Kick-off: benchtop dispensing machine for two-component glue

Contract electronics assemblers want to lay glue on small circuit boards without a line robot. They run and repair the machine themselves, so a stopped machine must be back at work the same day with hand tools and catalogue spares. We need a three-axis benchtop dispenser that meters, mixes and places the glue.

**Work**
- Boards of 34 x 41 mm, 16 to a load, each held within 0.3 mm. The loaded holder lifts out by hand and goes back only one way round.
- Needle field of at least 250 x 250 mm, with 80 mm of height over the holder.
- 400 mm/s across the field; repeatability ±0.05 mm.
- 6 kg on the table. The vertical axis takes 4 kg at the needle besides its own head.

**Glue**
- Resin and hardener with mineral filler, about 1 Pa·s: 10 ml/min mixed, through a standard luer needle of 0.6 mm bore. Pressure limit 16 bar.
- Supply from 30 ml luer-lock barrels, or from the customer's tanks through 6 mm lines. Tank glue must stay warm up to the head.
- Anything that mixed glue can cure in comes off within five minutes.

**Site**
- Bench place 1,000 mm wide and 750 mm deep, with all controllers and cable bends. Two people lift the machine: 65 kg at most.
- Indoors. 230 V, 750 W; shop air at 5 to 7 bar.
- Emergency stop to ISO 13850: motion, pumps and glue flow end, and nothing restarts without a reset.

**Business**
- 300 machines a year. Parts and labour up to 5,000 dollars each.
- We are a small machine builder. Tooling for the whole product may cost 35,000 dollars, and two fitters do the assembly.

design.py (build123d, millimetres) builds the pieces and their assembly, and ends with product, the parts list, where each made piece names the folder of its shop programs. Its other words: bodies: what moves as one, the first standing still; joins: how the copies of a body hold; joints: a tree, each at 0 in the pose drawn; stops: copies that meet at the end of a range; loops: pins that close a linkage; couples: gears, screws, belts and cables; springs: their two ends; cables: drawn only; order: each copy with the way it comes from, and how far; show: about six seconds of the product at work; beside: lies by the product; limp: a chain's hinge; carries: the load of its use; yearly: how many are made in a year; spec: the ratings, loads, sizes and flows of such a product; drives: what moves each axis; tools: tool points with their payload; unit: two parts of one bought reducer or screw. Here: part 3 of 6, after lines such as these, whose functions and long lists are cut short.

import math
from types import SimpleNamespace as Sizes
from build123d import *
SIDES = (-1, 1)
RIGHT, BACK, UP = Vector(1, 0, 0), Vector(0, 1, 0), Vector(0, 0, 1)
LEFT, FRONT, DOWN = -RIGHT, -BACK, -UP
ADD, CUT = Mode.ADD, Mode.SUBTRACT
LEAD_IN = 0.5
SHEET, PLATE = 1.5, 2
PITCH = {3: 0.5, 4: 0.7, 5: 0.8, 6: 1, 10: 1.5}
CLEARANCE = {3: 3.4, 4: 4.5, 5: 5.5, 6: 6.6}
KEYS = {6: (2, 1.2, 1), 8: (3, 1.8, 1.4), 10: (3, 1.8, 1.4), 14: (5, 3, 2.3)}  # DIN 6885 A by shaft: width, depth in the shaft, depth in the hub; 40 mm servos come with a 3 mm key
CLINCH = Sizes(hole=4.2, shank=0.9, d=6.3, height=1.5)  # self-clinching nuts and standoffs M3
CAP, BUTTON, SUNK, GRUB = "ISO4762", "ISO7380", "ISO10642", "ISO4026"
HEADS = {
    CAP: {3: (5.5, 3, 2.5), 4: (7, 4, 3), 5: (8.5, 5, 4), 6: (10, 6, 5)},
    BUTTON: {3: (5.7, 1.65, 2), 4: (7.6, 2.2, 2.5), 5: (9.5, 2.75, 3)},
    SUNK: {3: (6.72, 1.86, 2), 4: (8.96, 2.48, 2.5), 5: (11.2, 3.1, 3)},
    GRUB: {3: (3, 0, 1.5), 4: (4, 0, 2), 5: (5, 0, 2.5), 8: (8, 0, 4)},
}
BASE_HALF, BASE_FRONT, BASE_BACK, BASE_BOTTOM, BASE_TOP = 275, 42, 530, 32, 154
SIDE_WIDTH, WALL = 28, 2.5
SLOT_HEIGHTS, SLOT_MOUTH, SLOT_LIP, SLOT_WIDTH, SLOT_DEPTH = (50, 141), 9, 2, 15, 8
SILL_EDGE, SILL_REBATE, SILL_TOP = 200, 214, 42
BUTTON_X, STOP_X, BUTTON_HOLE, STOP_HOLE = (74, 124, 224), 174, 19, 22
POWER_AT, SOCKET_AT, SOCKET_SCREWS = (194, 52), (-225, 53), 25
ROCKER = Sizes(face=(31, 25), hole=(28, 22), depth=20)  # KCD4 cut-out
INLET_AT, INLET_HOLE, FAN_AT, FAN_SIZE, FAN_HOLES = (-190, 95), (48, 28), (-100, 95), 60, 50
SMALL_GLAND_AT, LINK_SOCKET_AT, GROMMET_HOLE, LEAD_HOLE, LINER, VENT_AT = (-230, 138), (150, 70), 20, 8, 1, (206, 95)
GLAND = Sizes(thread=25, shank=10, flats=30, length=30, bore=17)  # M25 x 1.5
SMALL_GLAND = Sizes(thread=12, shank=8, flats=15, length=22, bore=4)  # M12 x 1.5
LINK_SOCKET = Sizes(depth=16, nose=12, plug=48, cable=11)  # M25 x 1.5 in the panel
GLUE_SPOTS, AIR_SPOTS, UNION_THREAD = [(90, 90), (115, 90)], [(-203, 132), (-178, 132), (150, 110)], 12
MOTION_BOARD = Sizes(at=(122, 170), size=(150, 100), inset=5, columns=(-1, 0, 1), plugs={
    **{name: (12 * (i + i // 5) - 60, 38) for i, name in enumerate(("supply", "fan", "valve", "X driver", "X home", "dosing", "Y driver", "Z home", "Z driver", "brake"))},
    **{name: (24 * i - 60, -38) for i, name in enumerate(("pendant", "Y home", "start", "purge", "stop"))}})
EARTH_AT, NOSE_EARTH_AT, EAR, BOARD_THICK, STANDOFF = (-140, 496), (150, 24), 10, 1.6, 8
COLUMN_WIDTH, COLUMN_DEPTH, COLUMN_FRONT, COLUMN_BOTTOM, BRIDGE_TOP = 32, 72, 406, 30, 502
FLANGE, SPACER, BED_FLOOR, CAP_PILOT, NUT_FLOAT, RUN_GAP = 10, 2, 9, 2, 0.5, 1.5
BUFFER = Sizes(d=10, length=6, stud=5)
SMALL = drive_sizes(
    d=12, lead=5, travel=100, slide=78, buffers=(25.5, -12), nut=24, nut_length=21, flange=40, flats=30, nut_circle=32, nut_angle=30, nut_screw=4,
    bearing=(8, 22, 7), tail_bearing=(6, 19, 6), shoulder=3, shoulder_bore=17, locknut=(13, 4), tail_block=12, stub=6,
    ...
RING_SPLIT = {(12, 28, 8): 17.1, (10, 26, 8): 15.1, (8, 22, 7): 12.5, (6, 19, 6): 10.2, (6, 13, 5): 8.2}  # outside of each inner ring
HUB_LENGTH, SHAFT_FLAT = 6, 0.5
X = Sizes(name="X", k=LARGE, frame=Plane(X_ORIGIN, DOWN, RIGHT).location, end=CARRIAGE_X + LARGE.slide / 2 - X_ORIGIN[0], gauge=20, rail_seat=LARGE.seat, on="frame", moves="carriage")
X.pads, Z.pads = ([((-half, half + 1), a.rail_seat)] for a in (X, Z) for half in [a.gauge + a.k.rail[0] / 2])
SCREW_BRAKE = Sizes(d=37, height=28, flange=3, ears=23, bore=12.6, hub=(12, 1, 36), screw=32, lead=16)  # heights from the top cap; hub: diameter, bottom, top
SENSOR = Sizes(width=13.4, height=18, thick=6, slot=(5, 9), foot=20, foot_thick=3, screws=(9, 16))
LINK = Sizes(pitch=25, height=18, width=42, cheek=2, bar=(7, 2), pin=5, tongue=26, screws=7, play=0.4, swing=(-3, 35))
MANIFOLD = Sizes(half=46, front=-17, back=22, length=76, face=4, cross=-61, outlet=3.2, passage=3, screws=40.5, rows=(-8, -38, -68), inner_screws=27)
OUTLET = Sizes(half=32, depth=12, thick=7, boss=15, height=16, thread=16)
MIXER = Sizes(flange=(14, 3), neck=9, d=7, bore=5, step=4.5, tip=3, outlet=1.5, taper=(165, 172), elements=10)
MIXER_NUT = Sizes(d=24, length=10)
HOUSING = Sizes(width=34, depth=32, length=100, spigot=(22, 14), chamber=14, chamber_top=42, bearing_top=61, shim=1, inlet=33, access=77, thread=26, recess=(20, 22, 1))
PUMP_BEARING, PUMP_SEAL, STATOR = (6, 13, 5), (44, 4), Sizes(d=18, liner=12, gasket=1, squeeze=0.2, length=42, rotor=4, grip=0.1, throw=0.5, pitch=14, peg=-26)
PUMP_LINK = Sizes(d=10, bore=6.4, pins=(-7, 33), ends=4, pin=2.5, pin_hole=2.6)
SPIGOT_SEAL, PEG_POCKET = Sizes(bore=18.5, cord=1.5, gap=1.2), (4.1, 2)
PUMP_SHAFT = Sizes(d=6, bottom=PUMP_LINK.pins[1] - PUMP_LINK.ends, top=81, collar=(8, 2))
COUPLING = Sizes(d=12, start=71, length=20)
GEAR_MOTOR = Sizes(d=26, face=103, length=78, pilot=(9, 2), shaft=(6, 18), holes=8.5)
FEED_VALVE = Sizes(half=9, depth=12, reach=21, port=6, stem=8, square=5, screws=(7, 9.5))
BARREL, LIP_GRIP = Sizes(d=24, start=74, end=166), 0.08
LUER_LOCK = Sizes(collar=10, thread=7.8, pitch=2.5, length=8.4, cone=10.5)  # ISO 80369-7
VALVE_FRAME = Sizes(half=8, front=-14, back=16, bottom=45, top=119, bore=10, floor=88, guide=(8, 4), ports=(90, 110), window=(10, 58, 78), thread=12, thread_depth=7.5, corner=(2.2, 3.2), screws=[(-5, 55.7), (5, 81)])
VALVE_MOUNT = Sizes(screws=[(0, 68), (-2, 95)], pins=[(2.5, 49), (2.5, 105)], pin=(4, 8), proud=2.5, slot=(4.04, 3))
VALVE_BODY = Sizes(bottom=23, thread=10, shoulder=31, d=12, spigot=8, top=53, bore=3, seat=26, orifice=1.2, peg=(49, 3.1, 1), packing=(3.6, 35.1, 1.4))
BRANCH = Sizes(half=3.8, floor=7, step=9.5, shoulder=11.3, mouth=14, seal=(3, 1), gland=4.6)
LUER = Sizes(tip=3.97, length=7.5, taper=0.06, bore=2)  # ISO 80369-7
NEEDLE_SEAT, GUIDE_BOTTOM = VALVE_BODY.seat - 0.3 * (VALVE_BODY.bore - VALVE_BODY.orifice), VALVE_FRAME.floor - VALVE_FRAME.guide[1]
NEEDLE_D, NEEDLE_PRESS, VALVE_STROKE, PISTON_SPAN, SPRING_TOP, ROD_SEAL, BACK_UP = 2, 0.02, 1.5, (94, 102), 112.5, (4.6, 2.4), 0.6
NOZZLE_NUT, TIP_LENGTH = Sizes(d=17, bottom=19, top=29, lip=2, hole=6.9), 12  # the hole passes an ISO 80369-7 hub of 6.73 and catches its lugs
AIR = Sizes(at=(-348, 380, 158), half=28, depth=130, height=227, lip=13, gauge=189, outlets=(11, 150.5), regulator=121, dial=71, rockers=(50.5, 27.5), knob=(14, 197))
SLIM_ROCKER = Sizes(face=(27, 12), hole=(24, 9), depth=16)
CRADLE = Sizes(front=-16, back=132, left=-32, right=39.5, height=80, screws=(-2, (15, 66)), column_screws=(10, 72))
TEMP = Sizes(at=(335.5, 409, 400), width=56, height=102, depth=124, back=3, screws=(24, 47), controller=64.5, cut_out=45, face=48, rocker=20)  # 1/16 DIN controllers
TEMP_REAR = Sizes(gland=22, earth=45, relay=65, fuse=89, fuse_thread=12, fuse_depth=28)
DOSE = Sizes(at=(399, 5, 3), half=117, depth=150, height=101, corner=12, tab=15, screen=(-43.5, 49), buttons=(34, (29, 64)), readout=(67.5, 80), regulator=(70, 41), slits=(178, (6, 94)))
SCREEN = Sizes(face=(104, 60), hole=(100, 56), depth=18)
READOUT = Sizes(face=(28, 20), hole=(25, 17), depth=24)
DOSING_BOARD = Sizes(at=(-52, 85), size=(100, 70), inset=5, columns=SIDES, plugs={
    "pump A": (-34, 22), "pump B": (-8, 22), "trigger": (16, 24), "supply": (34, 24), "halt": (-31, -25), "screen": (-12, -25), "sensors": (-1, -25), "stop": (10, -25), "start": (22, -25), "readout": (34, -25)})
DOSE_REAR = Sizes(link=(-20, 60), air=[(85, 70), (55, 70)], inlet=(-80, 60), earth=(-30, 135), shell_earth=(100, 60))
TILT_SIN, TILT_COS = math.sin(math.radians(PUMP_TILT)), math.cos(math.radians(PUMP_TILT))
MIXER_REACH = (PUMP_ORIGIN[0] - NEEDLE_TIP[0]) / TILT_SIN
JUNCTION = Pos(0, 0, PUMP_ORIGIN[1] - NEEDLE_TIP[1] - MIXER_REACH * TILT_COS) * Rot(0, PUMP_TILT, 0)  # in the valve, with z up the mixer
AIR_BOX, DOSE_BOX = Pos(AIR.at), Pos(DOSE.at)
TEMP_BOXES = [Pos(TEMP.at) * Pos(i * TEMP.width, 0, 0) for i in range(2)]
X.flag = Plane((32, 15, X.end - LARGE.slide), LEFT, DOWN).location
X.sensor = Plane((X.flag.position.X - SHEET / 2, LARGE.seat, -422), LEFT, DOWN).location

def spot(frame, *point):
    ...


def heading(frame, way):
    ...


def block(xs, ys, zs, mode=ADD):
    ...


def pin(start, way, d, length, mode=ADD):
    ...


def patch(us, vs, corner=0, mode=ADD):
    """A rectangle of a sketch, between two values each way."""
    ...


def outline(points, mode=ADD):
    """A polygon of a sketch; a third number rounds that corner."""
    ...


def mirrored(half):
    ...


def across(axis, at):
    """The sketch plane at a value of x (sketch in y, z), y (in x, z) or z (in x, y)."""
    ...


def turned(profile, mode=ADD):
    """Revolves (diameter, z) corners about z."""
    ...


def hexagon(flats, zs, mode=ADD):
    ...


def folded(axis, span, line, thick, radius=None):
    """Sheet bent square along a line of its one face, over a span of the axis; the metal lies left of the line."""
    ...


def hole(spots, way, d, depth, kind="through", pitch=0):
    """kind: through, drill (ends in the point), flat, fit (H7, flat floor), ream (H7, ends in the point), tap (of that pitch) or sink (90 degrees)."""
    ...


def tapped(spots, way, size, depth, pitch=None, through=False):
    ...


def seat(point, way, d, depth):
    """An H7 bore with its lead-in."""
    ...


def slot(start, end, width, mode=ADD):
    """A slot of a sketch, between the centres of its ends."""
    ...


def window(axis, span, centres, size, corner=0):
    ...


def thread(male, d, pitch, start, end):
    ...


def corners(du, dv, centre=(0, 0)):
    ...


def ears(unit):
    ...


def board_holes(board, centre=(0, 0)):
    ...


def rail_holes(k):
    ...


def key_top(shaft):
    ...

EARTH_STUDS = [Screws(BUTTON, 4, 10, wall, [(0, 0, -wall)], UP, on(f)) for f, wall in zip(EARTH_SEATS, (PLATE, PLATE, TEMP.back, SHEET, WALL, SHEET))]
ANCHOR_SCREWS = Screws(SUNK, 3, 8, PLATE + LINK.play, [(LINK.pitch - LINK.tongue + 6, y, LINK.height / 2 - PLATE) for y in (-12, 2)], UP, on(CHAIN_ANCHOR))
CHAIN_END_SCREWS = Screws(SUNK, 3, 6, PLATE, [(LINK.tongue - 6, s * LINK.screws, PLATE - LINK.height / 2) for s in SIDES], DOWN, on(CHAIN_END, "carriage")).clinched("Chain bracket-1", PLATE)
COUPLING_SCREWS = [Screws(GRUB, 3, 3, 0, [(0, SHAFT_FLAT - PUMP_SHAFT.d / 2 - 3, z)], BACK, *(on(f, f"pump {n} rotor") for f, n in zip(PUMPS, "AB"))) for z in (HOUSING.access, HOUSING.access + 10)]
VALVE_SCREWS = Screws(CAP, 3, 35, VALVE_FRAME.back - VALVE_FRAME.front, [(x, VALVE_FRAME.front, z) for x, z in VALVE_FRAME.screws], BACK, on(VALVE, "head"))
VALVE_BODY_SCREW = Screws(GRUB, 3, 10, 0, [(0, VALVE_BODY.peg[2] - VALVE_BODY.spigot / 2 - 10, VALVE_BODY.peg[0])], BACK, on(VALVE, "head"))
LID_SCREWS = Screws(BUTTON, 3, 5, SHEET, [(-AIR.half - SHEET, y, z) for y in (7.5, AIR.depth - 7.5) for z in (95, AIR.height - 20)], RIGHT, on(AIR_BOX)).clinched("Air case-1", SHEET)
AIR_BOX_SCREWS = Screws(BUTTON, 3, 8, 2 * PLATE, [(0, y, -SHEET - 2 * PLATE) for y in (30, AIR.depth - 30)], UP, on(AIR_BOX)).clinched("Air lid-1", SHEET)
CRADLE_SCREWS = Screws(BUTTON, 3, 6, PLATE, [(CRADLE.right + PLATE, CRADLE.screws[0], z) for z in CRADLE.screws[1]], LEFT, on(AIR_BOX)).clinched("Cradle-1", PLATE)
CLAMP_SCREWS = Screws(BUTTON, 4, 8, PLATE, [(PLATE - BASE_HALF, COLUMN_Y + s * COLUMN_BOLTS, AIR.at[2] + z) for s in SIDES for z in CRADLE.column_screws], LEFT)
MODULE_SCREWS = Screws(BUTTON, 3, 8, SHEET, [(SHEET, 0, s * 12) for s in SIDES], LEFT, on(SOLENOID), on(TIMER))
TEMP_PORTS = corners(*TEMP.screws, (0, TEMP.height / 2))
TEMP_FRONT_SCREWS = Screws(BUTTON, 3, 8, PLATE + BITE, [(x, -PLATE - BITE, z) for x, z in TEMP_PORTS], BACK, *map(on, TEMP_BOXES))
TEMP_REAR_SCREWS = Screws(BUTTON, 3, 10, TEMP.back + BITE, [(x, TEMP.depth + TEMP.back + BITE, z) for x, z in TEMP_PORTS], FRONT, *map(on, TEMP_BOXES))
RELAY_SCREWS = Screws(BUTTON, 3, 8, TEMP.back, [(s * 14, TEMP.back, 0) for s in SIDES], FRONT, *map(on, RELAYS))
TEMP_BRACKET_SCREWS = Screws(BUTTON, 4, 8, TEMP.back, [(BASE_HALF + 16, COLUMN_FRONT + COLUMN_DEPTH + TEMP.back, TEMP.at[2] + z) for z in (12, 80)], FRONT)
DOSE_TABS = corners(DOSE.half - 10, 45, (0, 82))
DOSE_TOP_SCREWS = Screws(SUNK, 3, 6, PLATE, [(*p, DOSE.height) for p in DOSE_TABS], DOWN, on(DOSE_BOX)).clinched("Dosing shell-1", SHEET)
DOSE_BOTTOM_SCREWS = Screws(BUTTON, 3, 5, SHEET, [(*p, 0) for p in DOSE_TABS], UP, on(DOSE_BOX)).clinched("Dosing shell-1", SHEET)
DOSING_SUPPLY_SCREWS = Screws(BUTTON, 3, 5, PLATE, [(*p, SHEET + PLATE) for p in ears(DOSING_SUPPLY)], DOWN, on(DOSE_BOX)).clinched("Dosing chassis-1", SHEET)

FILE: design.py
def make_valve_frame():
    """Air cylinder above, an open yoke under it, and the seat of the fluid body. With its two front screws out, it slides off the mixer on the slots in its back."""
    v = VALVE_FRAME
    with BuildPart() as p:
        with BuildSketch(across("y", v.back)):
            outline([(-v.half, v.bottom), (v.half - v.corner[0], v.bottom), (v.half, v.bottom + v.corner[1]), (v.half, v.top), (-v.half, v.top)])
        extrude(amount=v.back - v.front)
        with BuildSketch(across("y", v.back)):
            for start in VALVE_MOUNT.pins:
                slot(start, Vector(start) + Vector(TILT_SIN, TILT_COS) * 2 * v.half, VALVE_MOUNT.slot[0])
        extrude(amount=VALVE_MOUNT.slot[1], mode=CUT)
        window("y", (v.front, v.back), [(0, sum(v.window[1:]) / 2)], (v.window[0], v.window[2] - v.window[1]), 3.2)
        hole([(0, 0, v.top)], DOWN, v.bore, v.top - v.floor, "fit")
        hole([(0, 0, v.floor)], DOWN, *v.guide, "fit")
        hole([(0, 0, GUIDE_BOTTOM)], DOWN, *ROD_SEAL, "flat")
        hole([(0, 0, v.top)], DOWN, v.thread - 1, v.top - v.ports[1] + 2, "drill")  # its point leads the piston's seal in, below the port
        hole([(0, 0, v.top)], DOWN, v.thread, v.thread_depth, "tap", 1)
        hole([(0, 0, v.bottom)], UP, CLEARANCE[3], GUIDE_BOTTOM - ROD_SEAL[1] - v.bottom)
        seat((0, 0, v.bottom), UP, VALVE_BODY.spigot, VALVE_BODY.top - v.bottom)
        hole([(0, v.front, z) for z in v.ports], BACK, 1.5, -v.front - v.bore / 2 + 0.5)
        hole([(0, v.front, z) for z in v.ports], BACK, 4.2, 6.5, "flat")
        hole([(0, v.front, z) for z in v.ports], BACK, 5, 5.2, "tap", PITCH[5])  # M5 air ports
        tapped([(0, v.front, VALVE_BODY_SCREW.seats[0].Z)], BACK, 3, -v.front - VALVE_BODY.spigot / 2 + 0.5, through=True)
        VALVE_SCREWS.clearance()
    return p.part


def luer_d(from_tip):
    return LUER.tip + LUER.taper * from_tip


BRANCH_TIP = spot(JUNCTION, BRANCH.half, 0, BRANCH.mouth)
BRANCH_SPAN = [BRANCH_TIP.Z + (BRANCH_TIP.X - VALVE_BODY.d / 2) * slope for slope in (-TILT_COS / TILT_SIN, TILT_SIN / TILT_COS)]


def branch_plan():
    """The body seen from above: two flats run from its round out to the branch."""
    r, corner = VALVE_BODY.d / 2, Vector(BRANCH_TIP.X + 0.5, BRANCH.half)
    angle = math.atan2(corner.Y, corner.X) + math.acos(r / corner.length)
    with BuildSketch() as plan:
        Circle(r)
        outline([(x, s * y) for s in SIDES for x, y in [(r * math.cos(angle), r * math.sin(angle)), (corner.X, corner.Y)][::-s]])
    return plan.sketch


def make_valve_body():
    """Ends in a male luer. The mixer seals in the branch on an O-ring, and the needle's seal sits right above that port, so the flow leaves no pocket for resin to cure in."""
    b, tip, (packing, floor, _) = VALVE_BODY, VALVE_BODY.bottom - LUER.length, VALVE_BODY.packing
    mouth, way = [spot(JUNCTION, 0, 0, BRANCH.mouth)], heading(JUNCTION, DOWN)
    with BuildPart() as p:
        turned([(0, tip), (LUER.tip, tip), (luer_d(LUER.length), b.bottom), (b.thread - 1, b.bottom), (b.thread, b.bottom + 0.5), (b.thread, b.shoulder - 1.6), (b.thread - 1.2, b.shoulder - 1.6), (b.thread - 1.2, b.shoulder), (b.d, b.shoulder),
                (b.d, BRANCH_SPAN[0]), (2 * BRANCH_TIP.X, BRANCH_TIP.Z), (b.d, BRANCH_SPAN[1]), (b.d, VALVE_FRAME.bottom - 0.2), (b.spigot - 0.03, VALVE_FRAME.bottom - 0.2), (b.spigot - 0.03, b.top - LEAD_IN), (b.spigot - 1, b.top), (0, b.top)])
        extrude(branch_plan(), b.top, mode=Mode.INTERSECT)
        hole([(0, 0, b.top)], DOWN, b.bore, b.top - b.seat, "drill")
        hole([(0, 0, b.top)], DOWN, packing, b.top - floor, "flat")
        hole([(0, 0, b.top)], DOWN, ROD_SEAL[0], BACK_UP, "flat")
        hole([(0, 0, tip)], UP, LUER.bore, LUER.length, "drill")
        hole([(0, 0, b.bottom)], UP, b.orifice, b.seat - b.bottom)
        hole(mouth, way, BRANCH.gland, BRANCH.mouth - BRANCH.step, "flat")
        hole(mouth, way, MIXER.tip + 0.1, BRANCH.mouth - BRANCH.floor, "flat")
        hole([spot(JUNCTION, 0, 0, BRANCH.floor)], way, MIXER.outlet, BRANCH.floor - 1)
        hole([(0, -b.spigot / 2, b.peg[0])], BACK, *b.peg[1:], "flat")
    return p.part


def make_nozzle_nut():
    n, t = NOZZLE_NUT, VALVE_BODY.thread
    with BuildPart() as p:
        turned([(0, n.bottom), (n.d - 7, n.bottom), (n.d, n.bottom + 4), (n.d, n.top - 1), (n.d - 2, n.top), (0, n.top)])
        hole([(0, 0, n.top)], DOWN, n.hole, n.top - n.bottom)
        hole([(0, 0, n.top)], DOWN, t - 0.75, n.top - n.bottom - n.lip, "flat")
        hole([(0, 0, n.top)], DOWN, t, 6.8, "tap", 0.75)
    return p.part


NEEDLE_POINT = [(d, NEEDLE_SEAT + (d - VALVE_BODY.orifice) / 2) for d in (0.7, NEEDLE_D)]  # 90 degrees


def make_valve_needle():
    with BuildPart() as p:
        turned([(0, NEEDLE_POINT[0][1]), *NEEDLE_POINT, (NEEDLE_D, PISTON_SPAN[0]), *((NEEDLE_D + NEEDLE_PRESS, z) for z in PISTON_SPAN), (0, PISTON_SPAN[1])])
    return p.part

PISTON_GROOVE = (7.4, 2)  # root and width, for a 7 x 1.5 O-ring


def make_valve_piston():
    (low, high), d, (root, width) = PISTON_SPAN, VALVE_FRAME.bore - 0.08, PISTON_GROOVE
    middle = (low + high) / 2
    with BuildPart() as p:
        turned([(0, low), (d, low), (d, high - LEAD_IN), (d - 1, high), (0, high)])
        turned([(root, middle - width / 2), (d, middle - width / 2), (d, middle + width / 2), (root, middle + width / 2)], CUT)
        hole([(0, 0, high)], DOWN, NEEDLE_D, high - low, "fit")
    return p.part


def make_rod_guide():
    """Pressed into the cylinder's floor over the rod seal"""
    d, low, high = VALVE_FRAME.guide[0] + 0.04, GUIDE_BOTTOM, VALVE_FRAME.floor
    with BuildPart() as p:
        turned([(0, low), (d - 0.8, low), (d, low + 0.4), (d, high), (0, high)])
        hole([(0, 0, low)], UP, NEEDLE_D + 0.03, high - low, "fit")
    return p.part


def make_valve_cap():
    """Knurled; its stem guides the spring and ends the stroke."""
    t, under, stop = VALVE_FRAME.thread, VALVE_FRAME.top + 1, PISTON_SPAN[1] + VALVE_STROKE
    with BuildPart() as p:
        turned([(0, stop), (4.4, stop), (5, stop + 0.3), (5, SPRING_TOP), (t - 1.4, SPRING_TOP), (t, SPRING_TOP + 0.7), (t, under - 1.6), (t - 1.6, under - 1.6), (t - 1.6, under), (15, under), (15, under + 4), (0, under + 4)])
    return p.part


VALVE_SPRING = Sizes(wire=0.9, outer=8, coils=6, free=16.5, fitted=SPRING_TOP - PISTON_SPAN[1])


def make_valve_spring():
    s = VALVE_SPRING
    with BuildPart() as p:
        turned([(s.outer - 2 * s.wire, 0), (s.outer, 0), (s.outer, s.fitted), (s.outer - 2 * s.wire, s.fitted)])
    return p.part


# Side boxes

GAUGE_HOLE, REGULATOR_THREAD, REGULATOR_STEM, DIAL_THREAD, SMALL_BUTTON_HOLE = 40, 20, 16, 7, 16
DIAL_TICKS = Sizes(angles=range(-30, 151, 30), radii=(11, 14), width=0.3, depth=0.3)  # angles from level, to the right
AIR_REAR = Sizes(air=30, gland=70)


def make_air_case():
    a = AIR
    with BuildPart() as p:
        folded("z", (SHEET, a.height - SHEET), [(-a.half, a.lip), (-a.half, 0), (a.half, 0), (a.half, a.depth), (-a.half, a.depth), (-a.half, a.depth - a.lip)], SHEET)
        for spots, d in (([(0, a.gauge)], GAUGE_HOLE + 0.3), ([(s * a.outlets[0], a.outlets[1]) for s in SIDES], UNION_THREAD + 0.3), ([(0, a.regulator)], REGULATOR_THREAD + 0.3), ([(0, a.dial)], DIAL_THREAD + 0.3)):
            hole([(x, 0, z) for x, z in spots], BACK, d, SHEET)
        window("y", (0, SHEET), [(0, z) for z in a.rockers], SLIM_ROCKER.hole)
        with BuildSketch(across("y", 0)) as ticks, Locations([Pos(0, a.dial) * Rot(0, 0, angle) for angle in DIAL_TICKS.angles]):
            patch(DIAL_TICKS.radii, (-DIAL_TICKS.width / 2, DIAL_TICKS.width / 2))
        extrude(ticks.sketch, DIAL_TICKS.depth, dir=BACK, mode=CUT)
        hole([(a.half, *a.knob)], LEFT, DIAL_THREAD + 0.3, SHEET)
        hole([(0, a.depth, AIR_REAR.air)], FRONT, UNION_THREAD + 0.3, SHEET)
        hole([(0, a.depth, AIR_REAR.gland)], FRONT, SMALL_GLAND.thread + 0.3, SHEET)
        LID_SCREWS.nut_holes()
        for i in range(len(MODULE_SCREWS.mounts)):
            MODULE_SCREWS.clearance(AIR_BOX, i)
    return p.part


def make_air_lid():
    a = AIR
    with BuildPart() as p:
        folded("y", (-3, a.depth), [(a.half, a.height + SHEET), (-a.half - SHEET, a.height + SHEET), (-a.half - SHEET, -SHEET), (a.half, -SHEET)], SHEET)
        LID_SCREWS.clearance()
        AIR_BOX_SCREWS.nut_holes()
    return p.part


def make_cradle():
    c, under, relief = CRADLE, -SHEET - PLATE, 2 * PLATE + 0.5
    with BuildPart() as p:
        folded("y", (c.front + relief, c.back), [(-AIR.half, under), (c.right, under), (c.right, c.height)], PLATE)
        folded("z", (under + relief, c.height), [(c.right - 12, c.front), (c.right, c.front), (c.right, 0)], PLATE)
        AIR_BOX_SCREWS.clearance()
        CRADLE_SCREWS.nut_holes()
    return p.part


def make_cradle_side():
    """Laps under the cradle's floor."""
    c, under, relief = CRADLE, -SHEET - 2 * PLATE, 2 * PLATE + 0.5
    with BuildPart() as p:
        folded("y", (c.front + relief, c.back), [(c.left, c.height), (c.left, under), (AIR.half / 2, under)], PLATE)
        folded("z", (under + relief, c.height), [(c.left, 0), (c.left, c.front), (c.left + 10, c.front)], PLATE)
        AIR_BOX_SCREWS.clearance()
    return p.part


def make_cradle_clamp():
    inner, front = -BASE_HALF - AIR.at[0], COLUMN_FRONT - AIR.at[1]
    with BuildPart() as p:
        folded("z", (3, CRADLE.height), [(inner, front + COLUMN_DEPTH), (inner, front), (CRADLE.right, front), (CRADLE.right, CRADLE.front + 4)], PLATE)
        CRADLE_SCREWS.clearance()
        CLAMP_SCREWS.clearance(AIR_BOX)
    return p.part


def temperature_box_section():
    half = TEMP.width / 2
    with BuildSketch() as section:
        patch((-half, half), (0, TEMP.height), 2)
        patch((WALL - half, half - WALL), (WALL, TEMP.height - WALL), mode=CUT)
        with Locations(TEMP_PORTS):
            Circle(3.6)
    return section.sketch


def make_temperature_box():
    with BuildPart() as p:
        extrude(across("y", TEMP.depth) * temperature_box_section(), TEMP.depth)
        TEMP_FRONT_SCREWS.threads()
        TEMP_REAR_SCREWS.threads()
    return p.part


def make_temperature_front():
    with BuildPart() as p:
        with BuildSketch(across("y", 0)):
            patch((0.2 - TEMP.width / 2, TEMP.width / 2 - 0.2), (0, TEMP.height), 2)
        extrude(amount=PLATE)
        window("y", (-PLATE, 0), [(0, TEMP.controller)], (TEMP.cut_out, TEMP.cut_out))
        window("y", (-PLATE, 0), [(0, TEMP.rocker)], ROCKER.hole)
        TEMP_FRONT_SCREWS.clearance()
    return p.part


def make_temperature_bracket():
    """The back of both boxes, bent round to the column"""
    half, back, column = TEMP.width / 2, TEMP.depth, COLUMN_FRONT + COLUMN_DEPTH - TEMP.at[1]
    with BuildPart() as p:
        folded("z", (0, TEMP.height), [(-half - 24, column), (-half - TEMP.back, column), (-half - TEMP.back, back), (3 * half, back)], TEMP.back)
        for i, frame in enumerate(TEMP_BOXES):
            TEMP_REAR_SCREWS.clearance(TEMP_BOXES[0], i)
            RELAY_SCREWS.clearance(TEMP_BOXES[0], i)
            for z, d in ((TEMP_REAR.gland, GLAND.thread), (TEMP_REAR.fuse, TEMP_REAR.fuse_thread)):
                hole([(i * TEMP.width, back, z)], BACK, d + 0.3, TEMP.back)
        TEMP_BRACKET_SCREWS.clearance(TEMP_BOXES[0])
        EARTH_STUDS[2].clearance(TEMP_BOXES[0])
    return p.part


def make_dosing_shell():
    d, low, high = DOSE, SHEET, DOSE.height - PLATE
    rim, tabs = 2 * SHEET + 0.5, (DOSE_TABS[0][1] - 10, DOSE_TABS[1][1] + 10)
    with BuildPart() as p:
        folded("z", (low, high), [(-d.half, d.depth - rim), (-d.half, 0), (d.half, 0), (d.half, d.depth - rim)], SHEET, d.corner)
        for s in SIDES:
            window("x", (s * d.half - SHEET, s * d.half + SHEET), [(sum(tabs) / 2, z) for z in (low, high)], (tabs[1] - tabs[0] + 2 * SHEET, 2 * rim))
            folded("y", tabs, [(s * (d.half - d.tab), low), (s * d.half, low), (s * d.half, high), (s * (d.half - d.tab), high)][::s], SHEET)
        window("y", (0, SHEET), [d.screen], SCREEN.hole)
        window("y", (0, SHEET), [d.readout], READOUT.hole)
        window("y", (0, SHEET), [(0, z) for z in d.slits[1]], (d.slits[0], SHEET))
        hole([(d.buttons[0], 0, z) for z in d.buttons[1]], BACK, SMALL_BUTTON_HOLE + 0.3, SHEET)
        hole([(d.regulator[0], 0, d.regulator[1])], BACK, REGULATOR_THREAD + 0.3, SHEET)
        DOSE_TOP_SCREWS.nut_holes()
        DOSE_BOTTOM_SCREWS.nut_holes()
        EARTH_STUDS[5].clearance(DOSE_BOX)
    return p.part


def make_dosing_top():
    with BuildPart() as p:
        with BuildSketch(across("z", DOSE.height - PLATE)):
            outline(mirrored([(DOSE.half + 0.5, DOSE.depth, 1), (DOSE.half + 0.5, -0.5, 8)]))
        extrude(amount=PLATE)
        DOSE_TOP_SCREWS.clearance()
    return p.part


def make_dosing_chassis():
    """Floor and back of the dosing controller."""
    d, r = DOSE, DOSE_REAR
    with BuildPart() as p:
        with BuildSketch():
            outline(mirrored([(d.half, d.depth / 2), (d.half, 0, 8)]))
        extrude(amount=SHEET)
        folded("x", (-d.half, d.half), [(d.depth / 2, 0), (d.depth, 0), (d.depth, d.height - PLATE - 0.3)], SHEET)
        window("y", (d.depth - SHEET, d.depth), [r.inlet], INLET_HOLE)
        hole([(r.link[0], d.depth, r.link[1])], FRONT, GLAND.thread + 0.3, SHEET)
        hole([(x, d.depth, z) for x, z in r.air], FRONT, UNION_THREAD + 0.3, SHEET)
        hole([(*s, SHEET) for s in board_holes(DOSING_BOARD, DOSING_BOARD.at)], DOWN, CLINCH.hole, SHEET, "fit")
        DOSE_BOTTOM_SCREWS.clearance()
        EARTH_STUDS[3].clearance(DOSE_BOX)
        DOSING_SUPPLY_SCREWS.nut_holes()
    return p.part


def circuit_board(board):
    with BuildPart() as p:
        with BuildSketch():
            Rectangle(*board.size)
            with Locations(board_holes(board)):
                Circle(1.6, mode=CUT)
        extrude(amount=BOARD_THICK)
    return p.part


def make_motion_board():
    return circuit_board(MOTION_BOARD)


def make_dosing_board():
    return circuit_board(DOSING_BOARD)


# Bought parts, drawn to their outside sizes

def make_screw(standard, size, length):
    d, height, key = HEADS[standard][size]
    tip = 0.12 * size
    head = {CAP: [(size, 0), (d, 0), (d, 0.9 * height), (0.91 * d, height)],
            BUTTON: [(size, 0), (d, 0), (d, 0.15 * height), (0.91 * d, 0.4 * height), (0.41 * d + key / 3, height)],
            SUNK: [(size, -height), (d, 0)], GRUB: [(size, 0)]}[standard]
    top = head[-1][1]
    with BuildPart() as p:
        turned([(0, -length), (size - 2 * tip, -length), (size, tip - length), *head, (0, top)])
        hexagon(key, (top - 0.55 * (height or size), top), CUT)
    return p.part


def make_ring(outer, bore, length):
    with BuildPart() as p:
        turned([(bore, 0), (outer, 0), (outer, length), (bore, length)])
    return p.part


def make_inner_ring(bearing):
    return make_ring(RING_SPLIT[bearing], bearing[0], bearing[2])


def make_outer_ring(bearing):
    return make_ring(bearing[1], RING_SPLIT[bearing] + 0.6, bearing[2])


def make_spacer(k):
    return make_ring(RING_SPLIT[k.bearing] - 0.5, k.bearing[0] + 0.1, SPACER)


def make_nut(size, flats, height):
    with BuildPart() as p:
        hexagon(flats, (0, height))
        hole([(0, 0, 0)], UP, size, height)
    return p.part


def make_lock_nut():
    """ISO 10511 M4."""
    with BuildPart() as p:
        hexagon(7, (0, 3.2))
        pin((0, 0, 0), UP, 6.6, 5)
        hole([(0, 0, 0)], UP, 4, 5)
    return p.part


def make_clinch_nut():
    return make_revolved([(CLINCH.hole, -CLINCH.shank), (CLINCH.hole, 0), (CLINCH.d, 0), (CLINCH.d, CLINCH.height)], 3)


def make_dowel(d, length):
    """ISO 2338."""
    return make_revolved([(0.8 * d, 0), (d, 0.1 * d), (d, length - 0.1 * d), (0.8 * d, length)])


def make_buffer(length):
    """Its stud points to -z."""
    return make_revolved([(3, -BUFFER.stud), (3, 0), (BUFFER.d, 0), (BUFFER.d, length - 1), (BUFFER.d - 1, length)])


def key_block(k, shaft, start, mode=ADD):
    """A parallel key on the -y side of a shaft."""
    width = KEYS[shaft][0]
    with BuildSketch(across("y", -key_top(shaft))) as plan:
        slot((0, start + width / 2), (0, start + k.key_length - width / 2), width)
    extrude(plan.sketch, width, dir=BACK, mode=mode)


def make_key(k, shaft):
    with BuildPart() as p:
        key_block(k, shaft, LEAD_IN)
    return p.part


def make_o_ring(bore, cord):
    with BuildPart() as p:
        Torus((bore + cord) / 2, cord / 2)
    return p.part


def rail_section(k, play=0):
    half, height = k.rail[0] / 2 + play, k.rail[1]
    return mirrored([(half, 0), (half, 4 - height + 1), (half - 1, 3.5 - height), (half - 1, 2.5 - height), (half, 1.5 - height), (half, -height - play)])


def make_rail(k):
    with BuildPart() as p:
        with BuildSketch():
            outline(rail_section(k))
        extrude(amount=k.rail_length)
        spots = [(0, -k.rail[1], z) for z in rail_holes(k)]
        hole(spots, BACK, 3.5, k.rail[1])
        hole(spots, BACK, 6, k.rail_sink, "flat")
    return p.part


def runner_threads(k):
    return [thread(False, 3, PITCH[3], (x, -k.runner[2], z), (x, k.runner_thread - k.runner[2], z)) for x, z in corners(k.runner_holes[0] / 2, k.runner_holes[1] / 2)]


def make_runner(k):
    width, length, height = k.runner
    with BuildPart() as p:
        with BuildSketch(across("z", -length / 2)):
            patch((-width / 2, width / 2), (-height, -height / 4))
            outline(rail_section(k, 0.05), CUT)
        extrude(amount=length)
        hole([t["from"] for t in runner_threads(k)], BACK, 3, k.runner_thread, "flat")
    return p.part


def make_ball_screw(k):
    journal, tail, collar = k.bearing[0], k.tail_bearing[0], RING_SPLIT[k.tail_bearing] - 1.1
    end = -k.thread - k.tail_bearing[2] - 2
    with BuildPart() as p:
        turned([(0, end), (tail - 1, end), (tail, end + LEAD_IN), (tail, -k.thread - 1), (collar, -k.thread - 1), (collar, -k.thread), (k.d, -k.thread), (k.d, k.shoulder), (journal, k.shoulder),
                (journal, k.pulley_start), (k.stub, k.pulley_start), (k.stub, k.screw_end - LEAD_IN), (k.stub - 1, k.screw_end), (0, k.screw_end)])
        key_block(k, k.stub, k.pulley_start + LEAD_IN, CUT)
        if k.past_pulley:
            block((-k.stub, k.stub), (-k.stub, SHAFT_FLAT - k.stub / 2), (k.screw_end - 7, k.screw_end), CUT)
    return p.part


def make_ball_nut(k):
    with BuildPart() as p:
        with BuildSketch():
            Circle(k.flange / 2)
            Rectangle(k.flange, k.flats, mode=Mode.INTERSECT)
        extrude(amount=FLANGE)
        pin((0, 0, 0), DOWN, k.nut - 0.04, k.nut_length)
        hole([(0, 0, FLANGE)], DOWN, k.d + 0.1, FLANGE + k.nut_length)
        hole([(*s, 0) for s in k.nut_holes], UP, CLEARANCE[k.nut_screw], FLANGE)
    return p.part


SERVO_SOCKETS, SOCKET_HEIGHT = 4, 4


def make_servo(k):
    """Its face is at z = 0, with the sockets for power and encoder at its far end."""
    half = k.motor / 2
    with BuildPart() as p:
        with BuildSketch():
            RectangleRounded(k.motor, k.motor, 2)
        extrude(amount=-k.motor_flange)
        with BuildSketch():
            Rectangle(k.motor, k.motor)
            with Locations(corners(half, half)):
                Rectangle(k.motor * 0.38, k.motor * 0.38, mode=CUT)
        extrude(amount=-k.motor_length)
        pin((0, 0, 0), UP, k.pilot - 0.03, 3)
        for s in SIDES:
            block((-5, 5), (s * SERVO_SOCKETS - 3.5, s * SERVO_SOCKETS + 3.5), (-k.motor_length - SOCKET_HEIGHT, -k.motor_length))
        hole([(0, 0, 3)], DOWN, k.shaft + 0.1, 33, "flat")
        hole([(0, 0, -8)], DOWN, k.shaft + 10.1, 20.1, "flat")
        hole([(*s, 0) for s in k.motor_holes], DOWN, CLEARANCE[k.motor_screw], k.motor_flange)
    return p.part


def make_servo_rotor(k):
    """Its keyway is on the -y side."""
    with BuildPart() as p:
        turned([(0, -28.05), (k.shaft + 10, -28.05), (k.shaft + 10, -8.05), (k.shaft, -8.05), (k.shaft, k.shaft_length - LEAD_IN), (k.shaft - 1, k.shaft_length), (0, k.shaft_length)])
        key_block(k, k.shaft, k.pulley_start + LEAD_IN - k.block_length, CUT)
    return p.part


def make_pulley(k, bore):
    """Its keyway is on the -y side, with the set screw over it."""
    rim, teeth, (width, _, deep) = k.pulley_d + 5, (HUB_LENGTH + 1, k.pulley_length - 1), KEYS[bore]
    with BuildPart() as p:
        turned([(0, 0), (k.hub, 0), (k.hub, HUB_LENGTH), (rim, HUB_LENGTH), (rim, teeth[0]), (k.pulley_d, teeth[0]), (k.pulley_d, teeth[1]), (rim, teeth[1]), (rim, k.pulley_length), (0, k.pulley_length)])
        with BuildSketch(across("z", teeth[0])), PolarLocations(k.pulley_d / 2 - 0.1 * k.tooth_pitch, k.teeth):
            Circle(0.3 * k.tooth_pitch)
        extrude(amount=teeth[1] - teeth[0], mode=CUT)
        hole([(0, 0, 0)], UP, bore + 0.02, k.pulley_length)
        block((-width / 2 - 0.01, width / 2 + 0.01), (-bore / 2 - deep, 0), (0, k.pulley_length), CUT)
        hole([(0, 0, HUB_LENGTH / 2)], FRONT, 3, k.hub / 2)
    return p.part


def pulley_thread(k, bore):
    return [thread(False, 3, PITCH[3], (0, -k.hub / 2, HUB_LENGTH / 2), (0, -key_top(bore), HUB_LENGTH / 2))]


def make_belt(k):
    with BuildPart() as p:
        with BuildSketch(across("z", (k.pulley_start + HUB_LENGTH + k.pulley_end - k.belt) / 2)), Locations((0, k.centres / 2)):
            SlotCenterToCenter(k.centres, k.pulley_d + 0.7 * k.tooth_pitch, rotation=90)
            SlotCenterToCenter(k.centres, k.pulley_d + 0.04, rotation=90, mode=CUT)
        extrude(amount=k.belt)
    return p.part


BRAKE_HUB_THREAD = thread(False, 3, PITCH[3], (0, -SCREW_BRAKE.hub[0] / 2, SCREW_BRAKE.screw), (0, -SMALL.stub / 2, SCREW_BRAKE.screw))


def make_screw_brake():
    """Stands on the Z top cap; its springs clamp a disc that the hub turns."""
    b = SCREW_BRAKE
    with BuildPart() as p:
        pin((0, 0, 0), UP, b.d, b.height)
        block((-b.ears - 4, b.ears + 4), (-6, 6), (0, b.flange))
        hole([(0, 0, 0)], UP, b.bore, b.height)
        hole([(s * b.ears, 0, 0) for s in SIDES], UP, CLEARANCE[3], b.flange)
    return p.part


def make_brake_hub():
    """Its set screw stands clear above the brake."""
    d, low, high = SCREW_BRAKE.hub
    with BuildPart() as p:
        pin((0, 0, low), UP, d, high - low)
        hole([(0, 0, low)], UP, SMALL.stub + 0.02, high - low)
        hole([BRAKE_HUB_THREAD["from"]], BACK, 3, d / 2)
    return p.part


def make_home_sensor():
    s = SENSOR
    with BuildPart() as p:
        block((-s.width / 2, s.width / 2), (-s.height, 0), (-s.thick / 2, s.thick / 2))
        block((-4, 4), (-s.foot_thick, 0), (0, s.foot))
        block((-s.slot[0] / 2, s.slot[0] / 2), (-s.height, s.slot[1] - s.height), (-s.thick, s.thick), CUT)
        X.sensor_screws.clearance()
    return p.part


def link_plates(female, male):
    """Side plates along x: a hole at 0, a pin at one pitch."""
    k, r = LINK, LINK.height / 2
    outer, inner = k.width / 2, k.width / 2 - 2 * k.cheek
    for s in SIDES:
        if female:
            with BuildSketch(across("y", s * outer)) as plate:
                Circle(r)
                outline([(0, -r), (k.pitch - r + 1, -r), (k.pitch - r - 1.2, -3), (k.pitch - r - 0.3, 1), (k.pitch - r - 3, r), (0, r)])
                Circle(k.pin / 2 + 0.05, mode=CUT)
            extrude(plate.sketch, k.cheek - 0.1, dir=FRONT * s)
        if male:
            with BuildSketch(across("y", s * inner)) as plate:
                with Locations((k.pitch, 0)):
                    Circle(r)
                outline([(k.pitch, -r), (r - 1, -r), (r + 1.2, -3), (r + 0.3, 1), (r + 3, r), (k.pitch, r)])
            extrude(plate.sketch, k.cheek, dir=BACK * s)
            pin((k.pitch, s * inner, 0), BACK * s, k.pin, 2 * k.cheek - 0.5)


def make_chain_link():
    k, r = LINK, LINK.height / 2
    with BuildPart() as p:
        link_plates(True, True)
        for s in SIDES:
            block((r + 3, k.pitch - r - 3), (s * (k.width / 2 - 2 * k.cheek), s * k.width / 2), (-r, r))
            block((k.pitch / 2 - 2.5, k.pitch / 2 + 2.5), (-k.width / 2 + k.cheek, k.width / 2 - k.cheek), (s * (r - k.bar[1]), s * r))
    return p.part


def make_chain_anchor():
    k, r = LINK, LINK.height / 2
    with BuildPart() as p:
        link_plates(False, True)
        block((k.pitch - k.tongue, k.pitch - r - 3), (-k.width / 2 + k.cheek, k.width / 2 - k.cheek), (r - PLATE, r + k.play))
        ANCHOR_SCREWS.clearance()
    return p.part


def make_chain_end():
    k, r = LINK, LINK.height / 2
    with BuildPart() as p:
        link_plates(True, False)
        block((r + 3, k.tongue), (-k.width / 2, k.width / 2), (-r, PLATE - r))
        CHAIN_END_SCREWS.clearance()
    return p.part


def make_foot():
    with BuildPart() as p:
        turned([(0, 0), (50, 0), (55, 3), (55, 12), (50, 16), (24, 20), (24, BASE_BOTTOM), (10, BASE_BOTTOM), (10, SILL_TOP), (0, SILL_TOP)])
    return p.part


def make_slot_nut():
    """Its thread lies along z; it is long along x."""
    with BuildPart() as p:
        block((-10, 10), (-SLOT_WIDTH / 2 + 0.3, SLOT_WIDTH / 2 - 0.3), (0, 5))
        hole([(0, 0, 0)], UP, 6, 5)
    return p.part


def unit_holes(unit):
    return [(x - unit.at[0], y - unit.at[1], 0) for x, y in ears(unit)]


def make_unit(unit):
    """A cased unit with a fixing ear at each end and a row of terminals on top."""
    width, length, height = unit.size
    with BuildPart() as p:
        block((-width / 2, width / 2), (-length / 2, length / 2), (0, height))
        block((-width / 2 + 2, width / 2 - 2), (length / 2 - 12, length / 2), (height - 8, height), CUT)
        block((-10, 10), (-length / 2 - EAR, length / 2 + EAR), (0, PLATE))
        hole(unit_holes(unit), UP, CLEARANCE[3], PLATE)
    return p.part


def make_fan():
    with BuildPart() as p:
        with BuildSketch():
            RectangleRounded(FAN_SIZE, FAN_SIZE, 4)
            Circle(FAN_SIZE / 2 - 1.5, mode=CUT)
            Circle(13)
            with PolarLocations(20, 7):
                Rectangle(18, 6, rotation=20)
        extrude(amount=15)
        hole([(*s, 0) for s in corners(FAN_HOLES / 2, FAN_HOLES / 2)], UP, 4, 15)
    return p.part


def snap_body(unit, panel, proud=2):
    """A part that snaps into a panel's cut-out: the panel's face is z = 0, with a barb on a sprung tongue at each end."""
    (width, height), half = unit.hole, unit.hole[0] / 2 - 0.1
    with BuildSketch() as face:
        RectangleRounded(*unit.face, 1)
    extrude(face.sketch, proud)
    with BuildSketch() as body:
        RectangleRounded(width - 0.2, height - 0.2, 1.7)
    extrude(body.sketch, -unit.depth)
    for s in SIDES:
        block((s * (half - 2), s * (half - 0.8)), (-2.5, 2.5), (-unit.depth + 2, 0), CUT)
        with BuildSketch(across("y", 2)) as barb:
            outline([(s * half, -panel - 0.05), (s * (half + 0.6), -panel - 0.05), (s * half, -panel - 4)])
        extrude(barb.sketch, 4)


def make_rocker(unit, panel):
    with BuildPart() as p:
        snap_body(unit, panel)
        block(*((-v / 2 + 4, v / 2 - 4) if v > 15 else (-v / 2 + 2, v / 2 - 2) for v in unit.face), (0, 2), CUT)
    return p.part


def make_rocker_key(unit):
    half, high = (v / 2 - (4 if v > 15 else 2) for v in unit.face)
    with BuildPart() as p:
        with BuildSketch(across("y", high)):
            outline([(-half, 0), (half, 0), (half, 5), (0, 2.8), (-half, 2.4)])
        extrude(amount=2 * high)
    return p.part


def make_display(unit, panel, proud, margin):
    with BuildPart() as p:
        snap_body(unit, panel, proud)
        block(*((-v / 2 + margin, v / 2 - margin) for v in unit.face), (proud - 0.6, proud), CUT)
    return p.part


def make_display_glass(unit, margin):
    with BuildPart() as p:
        block(*((-v / 2 + margin, v / 2 - margin) for v in unit.face), (-0.6, -0.1))
    return p.part


CONTROLLER = Sizes(face=(TEMP.face, TEMP.face), hole=(TEMP.cut_out, TEMP.cut_out), depth=76)
INLET = Sizes(face=(INLET_HOLE[0] + 3, INLET_HOLE[1] + 3), hole=INLET_HOLE, depth=20)


def make_temperature_controller():
    with BuildPart() as p:
        snap_body(CONTROLLER, PLATE, 5)
        block((-20, 20), (-6, 20), (4.5, 5), CUT)
        for x in (-15, -5, 5, 15):
            pin((x, -14, 5), UP, 6, 0.7)
    return p.part


def make_mains_inlet(panel):
    """IEC 60320 C14 with a fuse drawer."""
    with BuildPart() as p:
        snap_body(INLET, panel)
        block((-18, 6), (-8, 8), (-14, 2), CUT)
        for x, y in ((-13, -2), (1, -2), (-6, 2)):
            block((x - 1, x + 1), (y - 2, y + 2), (-14, -2))
    return p.part


def make_socket():
    """DE-9, mounted from behind."""
    with BuildPart() as p:
        block((-15.5, 15.5), (-6.25, 6.25), (-WALL - 4, -WALL))
        with BuildSketch(across("z", -WALL - 10)):
            outline(mirrored([(8.8, 4, 2), (7.4, -4, 2)]))
        extrude(amount=WALL + 13)
        hole([(2.77 * (i - n / 2), y, 3) for n, y in ((4, 1.42), (3, -1.42)) for i in range(n + 1)], DOWN, 1.1, 3, "flat")
        hole([(s * SOCKET_SCREWS / 2, 0, -WALL) for s in SIDES], DOWN, 3, 4)
    return p.part


def make_revolved(profile, bore=0):
    with BuildPart() as p:
        turned([(bore, profile[0][1]), *profile, (bore, profile[-1][1])])
    return p.part


def make_push_button(d):
    return make_revolved([(d - 5, -30), (d - 5, -22), (d, -22), (d, 0), (d + 3, 0), (d + 3, 0.8), (d + 1, 2), (d - 3, 2), (d - 3, 1), (d - 4, 1), (d - 4, 1.8)])


def make_stop_button():
    return make_revolved([(20, -34), (20, -14), (STOP_HOLE, -14), (STOP_HOLE, 0), (26, 0), (26, 5), (20, 6), (20, 11), (30, 12), (30, 18), (26, 21), (14, 22.5)])


def make_gauge():
    with BuildPart() as p:
        turned([(0, -22), (GAUGE_HOLE, -22), (GAUGE_HOLE, 0), (45, 0), (45, 3), (42, 5), (38, 5), (38, 1), (0, 1)])
    return p.part


def make_gauge_dial():
    with BuildPart() as p:
        pin((0, 0, 1), UP, 38, 1)
        with BuildSketch(across("z", 2)), PolarLocations(15.5, 11, -45, 270, endpoint=True):
            Rectangle(4, 0.7)
        extrude(amount=-0.3, mode=CUT)
    return p.part


def make_gauge_hand():
    with BuildPart() as p:
        with BuildSketch(across("z", 2)), Locations(Rot(0, 0, -55)):
            outline([(-7, -1.2), (15, -0.3), (15, 0.3), (-7, 1.2)])
            Circle(2.2)
        extrude(amount=1)
    return p.part


def make_regulator():
    """Put in from behind; its nut passes over the stem, then the knob goes on."""
    with BuildPart() as p:
        turned([(0, -SHEET), (REGULATOR_THREAD, -SHEET), (REGULATOR_THREAD, 7), (REGULATOR_STEM, 7), (REGULATOR_STEM, 16), (0, 16)])
        block((-14, 14), (-14, 14), (-SHEET - 36, -SHEET))
    return p.part


def make_knob(d, length, stem, deep, flutes):
    stem -= 0.005 * stem
    with BuildPart() as p:
        turned([(stem, 0), (d, 0), (d, length - 2), (d - 3, length), (d - 8, length), (d - 9, length - 0.6), (0, length - 0.6), (0, deep), (stem, deep)])
        with BuildSketch(), PolarLocations(d / 2 + 0.4, flutes):
            Circle(1.1)
        extrude(amount=length, mode=CUT)
    return p.part


def make_potentiometer():
    return make_revolved([(12, -SHEET - 5.5), (12, -SHEET), (DIAL_THREAD, -SHEET), (DIAL_THREAD, 3), (6, 3), (6, 12)])


def make_union(d, bore, panel):
    """A bulkhead push-in union."""
    with BuildPart() as p:
        hexagon(15, (0, 4))
        turned([(0, -panel - 14), (d - 2, -panel - 14), (d - 2, -panel - 8), (d, -panel - 8), (d, 0), (11, 0), (11, 9), (0, 9)])
        hole([(0, 0, 9)], DOWN, bore, panel + 23)
    return p.part


def make_grommet(panel, d=GROMMET_HOLE):
    return make_revolved([(d + 3, -panel - 1.5), (d + 3, -panel), (d, -panel), (d, 0), (d + 4, 0), (d + 4, 1.5)], d - 3)


def make_gland(g):
    dome = 1.1 * g.flats
    with BuildPart() as p:
        turned([(0, -g.shank), (g.thread, -g.shank), (g.thread, 5.5), (dome, 5.5), (dome, g.length - 5), (g.thread, g.length), (0, g.length)])
        hexagon(g.flats, (0, 3.5))
        hole([(0, 0, g.length)], DOWN, g.bore, g.length + g.shank)
    return p.part


def make_link_socket():
    """Keyed; the plug's coupling nut screws onto its nose."""
    with BuildPart() as p:
        turned([(0, -LINK_SOCKET.depth), (GLAND.thread - 5, -LINK_SOCKET.depth), (GLAND.thread - 5, -GLAND.shank), (GLAND.thread, -GLAND.shank), (GLAND.thread, LINK_SOCKET.nose), (0, LINK_SOCKET.nose)])
        hexagon(GLAND.flats, (0, 3))
    return p.part


def make_link_plug():
    d, k = GLAND.thread, LINK_SOCKET
    with BuildPart() as p:
        turned([(d, 3), (d + 5, 3), (d + 5, 17), (d, 17), (d, k.plug - 12), (k.cable + 5, k.plug - 8), (k.cable + 5, k.plug), (0, k.plug), (0, k.nose + 1), (d, k.nose + 1)])
    return p.part


def make_fuse_holder():
    d, depth = TEMP_REAR.fuse_thread, TEMP_REAR.fuse_depth
    return make_revolved([(d - 2, -depth), (d - 2, -10), (d, -10), (d, 0), (15, 0), (15, 3), (12, 3), (12, 9)])


def make_liner(size, corner, length):
    """A rubber strip laid round the inside of an opening."""
    with BuildPart() as p:
        with BuildSketch():
            RectangleRounded(*size, corner)
            offset(amount=-LINER, mode=CUT)
        extrude(amount=length)
    return p.part


def make_tapped_box(xs, ys, zs, threads):
    with BuildPart() as p:
        block(xs, ys, zs)
        for t in threads:
            way = Vector(t["to"]) - Vector(t["from"])
            hole([t["from"]], way.normalized(), t["d"], way.length, "flat")
    return p.part


def make_gear_motor():
    g = GEAR_MOTOR
    with BuildPart() as p:
        turned([(0, 0), (g.d, 0), (g.d, g.length - 14), (g.d - 2, g.length - 14), (g.d - 2, g.length), (0, g.length)])
        pin((0, 0, 0), DOWN, g.pilot[0] - 0.03, g.pilot[1])
        hole([(0, 0, -g.pilot[1])], UP, g.shaft[0] + 0.06, 14, "flat")
        hole([(0, 0, 4)], UP, 12.1, 6.1, "flat")
        hole([(s * g.holes, 0, 0) for s in SIDES], UP, 3, 6.5, "flat")
    return p.part


def make_gear_motor_shaft():
    d, length = GEAR_MOTOR.shaft
    with BuildPart() as p:
        turned([(0, -length), (d - 1, -length), (d, LEAD_IN - length), (d, 4.05), (12, 4.05), (12, 10.05), (0, 10.05)])
        block((-d, d), (-d, SHAFT_FLAT - d / 2), (-length, 10 - length), CUT)
    return p.part


COUPLING_THREADS = [thread(False, 3, PITCH[3], (0, -COUPLING.d / 2, s.seats[0].Z), (0, -PUMP_SHAFT.d / 2, s.seats[0].Z)) for s in COUPLING_SCREWS]


def make_coupling():
    with BuildPart() as p:
        pin((0, 0, COUPLING.start), UP, COUPLING.d, COUPLING.length)
        hole([(0, 0, COUPLING.start)], UP, PUMP_SHAFT.d + 0.02, COUPLING.length)
        hole([t["from"] for t in COUPLING_THREADS], BACK, 3, COUPLING.d / 2)
    return p.part


STATOR_BOTTOM = -HOUSING.spigot[1] - STATOR.length


def make_stator():
    """The rubber liner, which runs out over both ends of its sleeve as a gasket. Its bore is a slot that turns once in two pitches of the rotor"""
    s, top = STATOR, STATOR_BOTTOM + STATOR.length
    low, length, rim = STATOR_BOTTOM - s.squeeze, s.length + 2 * s.squeeze, s.d - 1
    with BuildSketch(across("z", low)) as bore:
        SlotCenterToCenter(4 * s.throw, s.rotor - s.grip, rotation=-180 * s.squeeze / s.pitch)
    with BuildPart() as p:
        turned([(0, low), (rim, low), (rim, STATOR_BOTTOM + s.gasket), (s.liner, STATOR_BOTTOM + s.gasket), (s.liner, top - s.gasket), (rim, top - s.gasket), (rim, low + length), (0, low + length)])
        add(Solid.extrude_linear_with_rotation(bore.sketch.face(), (0, 0, low), UP * length, 180 * length / s.pitch), mode=CUT)
    return p.part


def make_stator_sleeve():
    """Slides into the manifold, where a set screw pegs it"""
    s = STATOR
    with BuildPart() as p:
        pin((0, 0, STATOR_BOTTOM + s.gasket), UP, s.d - 0.03, s.length - 2 * s.gasket)
        hole([(0, 0, STATOR_BOTTOM)], UP, s.liner, s.length)
        hole([(0, -s.d / 2, s.peg)], BACK, *PEG_POCKET, "flat")
    return p.part

def make_rotor():
    """An eccentric helix whose axis lies one throw off the stator's, with a pinned head for the link"""
    s, k, neck = STATOR, PUMP_LINK, STATOR_BOTTOM + STATOR.length + STATOR.pitch / 8
    head, length = k.pins[0] + k.ends, neck - STATOR_BOTTOM
    with BuildSketch(across("z", STATOR_BOTTOM)) as section, Locations((s.throw, 0)):
        Circle(s.rotor / 2)
    with BuildPart() as p:
        add(Solid.extrude_linear_with_rotation(section.sketch.face(), (0, 0, STATOR_BOTTOM), UP * length, 360 * length / s.pitch))
        turned([(0, neck), (PUMP_SHAFT.d, neck), (PUMP_SHAFT.d, head - LEAD_IN), (PUMP_SHAFT.d - 1, head), (0, head)])
        hole([(0, -PUMP_SHAFT.d / 2, k.pins[0])], BACK, k.pin_hole, PUMP_SHAFT.d)
    return p.part


def make_mixer():
    m, top, shoulder, end = MIXER, -MANIFOLD.length, BRANCH.shoulder - MIXER_REACH, BRANCH.floor + LEAD_IN - MIXER_REACH
    under, neck = top - m.flange[1], top - OUTLET.height - MIXER_NUT.length - 1
    with BuildPart() as p:
        turned([(10, top), (m.flange[0], top), (m.flange[0], under), (m.neck, under), (m.neck, neck), (m.d, neck - 2), (m.d, -m.taper[0]), (m.step, -m.taper[1]), (m.step, shoulder), (m.tip, shoulder), (m.tip, end),
                (m.outlet, end), (m.outlet, -m.taper[1]), (m.bore, -m.taper[0]), (m.bore, under - 3), (10, top - 1)])
        step = (m.taper[0] + neck) / m.elements
        for i in range(m.elements):
            with Locations(Pos(0, 0, neck - (i + 0.5) * step) * Rot(0, 0, 90 * i)):
                Box(m.bore + 0.6, 0.6, step - 0.4)
    return p.part


def make_barrel():
    """A 30 ml syringe barrel with a male luer lock."""
    b, lock = BARREL, LUER_LOCK
    with BuildPart() as p:
        turned([(2, b.start - lock.cone), (4, b.start - lock.cone), (4, b.start), (lock.thread, b.start), (lock.thread, b.start - lock.length), (lock.collar, b.start - lock.length), (lock.collar, b.start + 3), (b.d, b.start + 11), (b.d, b.end), (b.d - 2.4, b.end), (b.d - 2.4, b.start + 12), (2, b.start + 3)])
        with BuildSketch(across("z", b.end - 2)):
            RectangleRounded(38, b.d, 8)
            Circle(b.d / 2 - 1.2, mode=CUT)
        extrude(amount=2)
    return p.part


def make_barrel_piston():
    lip, z = BARREL.d - 2.4 + LIP_GRIP, (BARREL.start + BARREL.end) / 2
    return make_revolved([(4, z - 7), (lip, z), (lip, z + 10), (lip - 2, z + 10), (lip - 2, z + 1)])


def make_barrel_cap():
    """A bayonet: its plug seals in the bore, and a quarter turn brings its hooks under the flange."""
    b = BARREL
    with BuildPart() as p:
        with BuildSketch(across("z", b.end - 5)):
            RectangleRounded(44, 20, 6)
        extrude(amount=11)
        block((-b.d / 2 - 1, b.d / 2 + 1), (-b.d, b.d), (b.end - 5, b.end), CUT)
        pin((0, 0, b.end), DOWN, 40, 2.05, CUT)
        turned([(0, b.end - 7), (b.d - 2.4, b.end - 7), (b.d - 2.4, b.end), (b.d + 2, b.end), (b.d + 2, b.end + 7), (8, b.end + 9), (7, b.end + 18), (10, b.end + 18), (10, b.end + 24), (0, b.end + 24)])
        hole([(0, 0, b.end + 24)], DOWN, 4.1, 31)
    return p.part


def make_elbow(size, shank, d, length, arm, reach):
    """Its thread points to -z, its arm along x."""
    with BuildPart() as p:
        turned([(0, -shank), (size, -shank), (size, 0), (d, 0), (d, length - 1), (d - 2, length), (0, length)])
        pin((0, 0, length / 2), RIGHT, d - 2, reach - 10)
        pin((reach - 10, 0, length / 2), RIGHT, arm, 10)
        hole([(0, 0, -shank)], UP, size / 2, shank + length / 2 + 1, "flat")
        hole([(reach, 0, length / 2)], LEFT, size / 2 - 0.5, reach)
    return p.part


def make_banjo():
    """The air elbow's body, which swivels on its hollow bolt."""
    a = AIR_ELBOW
    with BuildPart() as p:
        pin((0, 0, 0), UP, a.d, a.length)
        pin((0, 0, a.length / 2), RIGHT, a.d - 2, a.reach - 10)
        pin((a.reach - 10, 0, a.length / 2), RIGHT, a.arm, 10)
        hole([(0, 0, 0)], UP, a.size, a.length)
        hole([(a.reach, 0, a.length / 2)], LEFT, a.size / 2 - 0.5, a.reach)
    return p.part


def make_banjo_bolt():
    a = AIR_ELBOW
    with BuildPart() as p:
        pin((0, 0, -a.shank), UP, a.size, a.shank + a.length)
        hexagon(a.d - 2, (a.length, a.length + 2.5))
        hole([(0, 0, -a.shank)], UP, a.size / 2, a.shank + a.length / 2 + 1, "flat")
        hole([(a.size / 2, 0, a.length / 2)], LEFT, a.size / 2 - 0.5, a.size / 2)
    return p.part


FEED_PORTS = [thread(False, FEED_VALVE.port, 1, (0, 0, z), (0, 0, z - s * 7.5)) for s in SIDES for z in [HOUSING.inlet + s * FEED_VALVE.reach]]
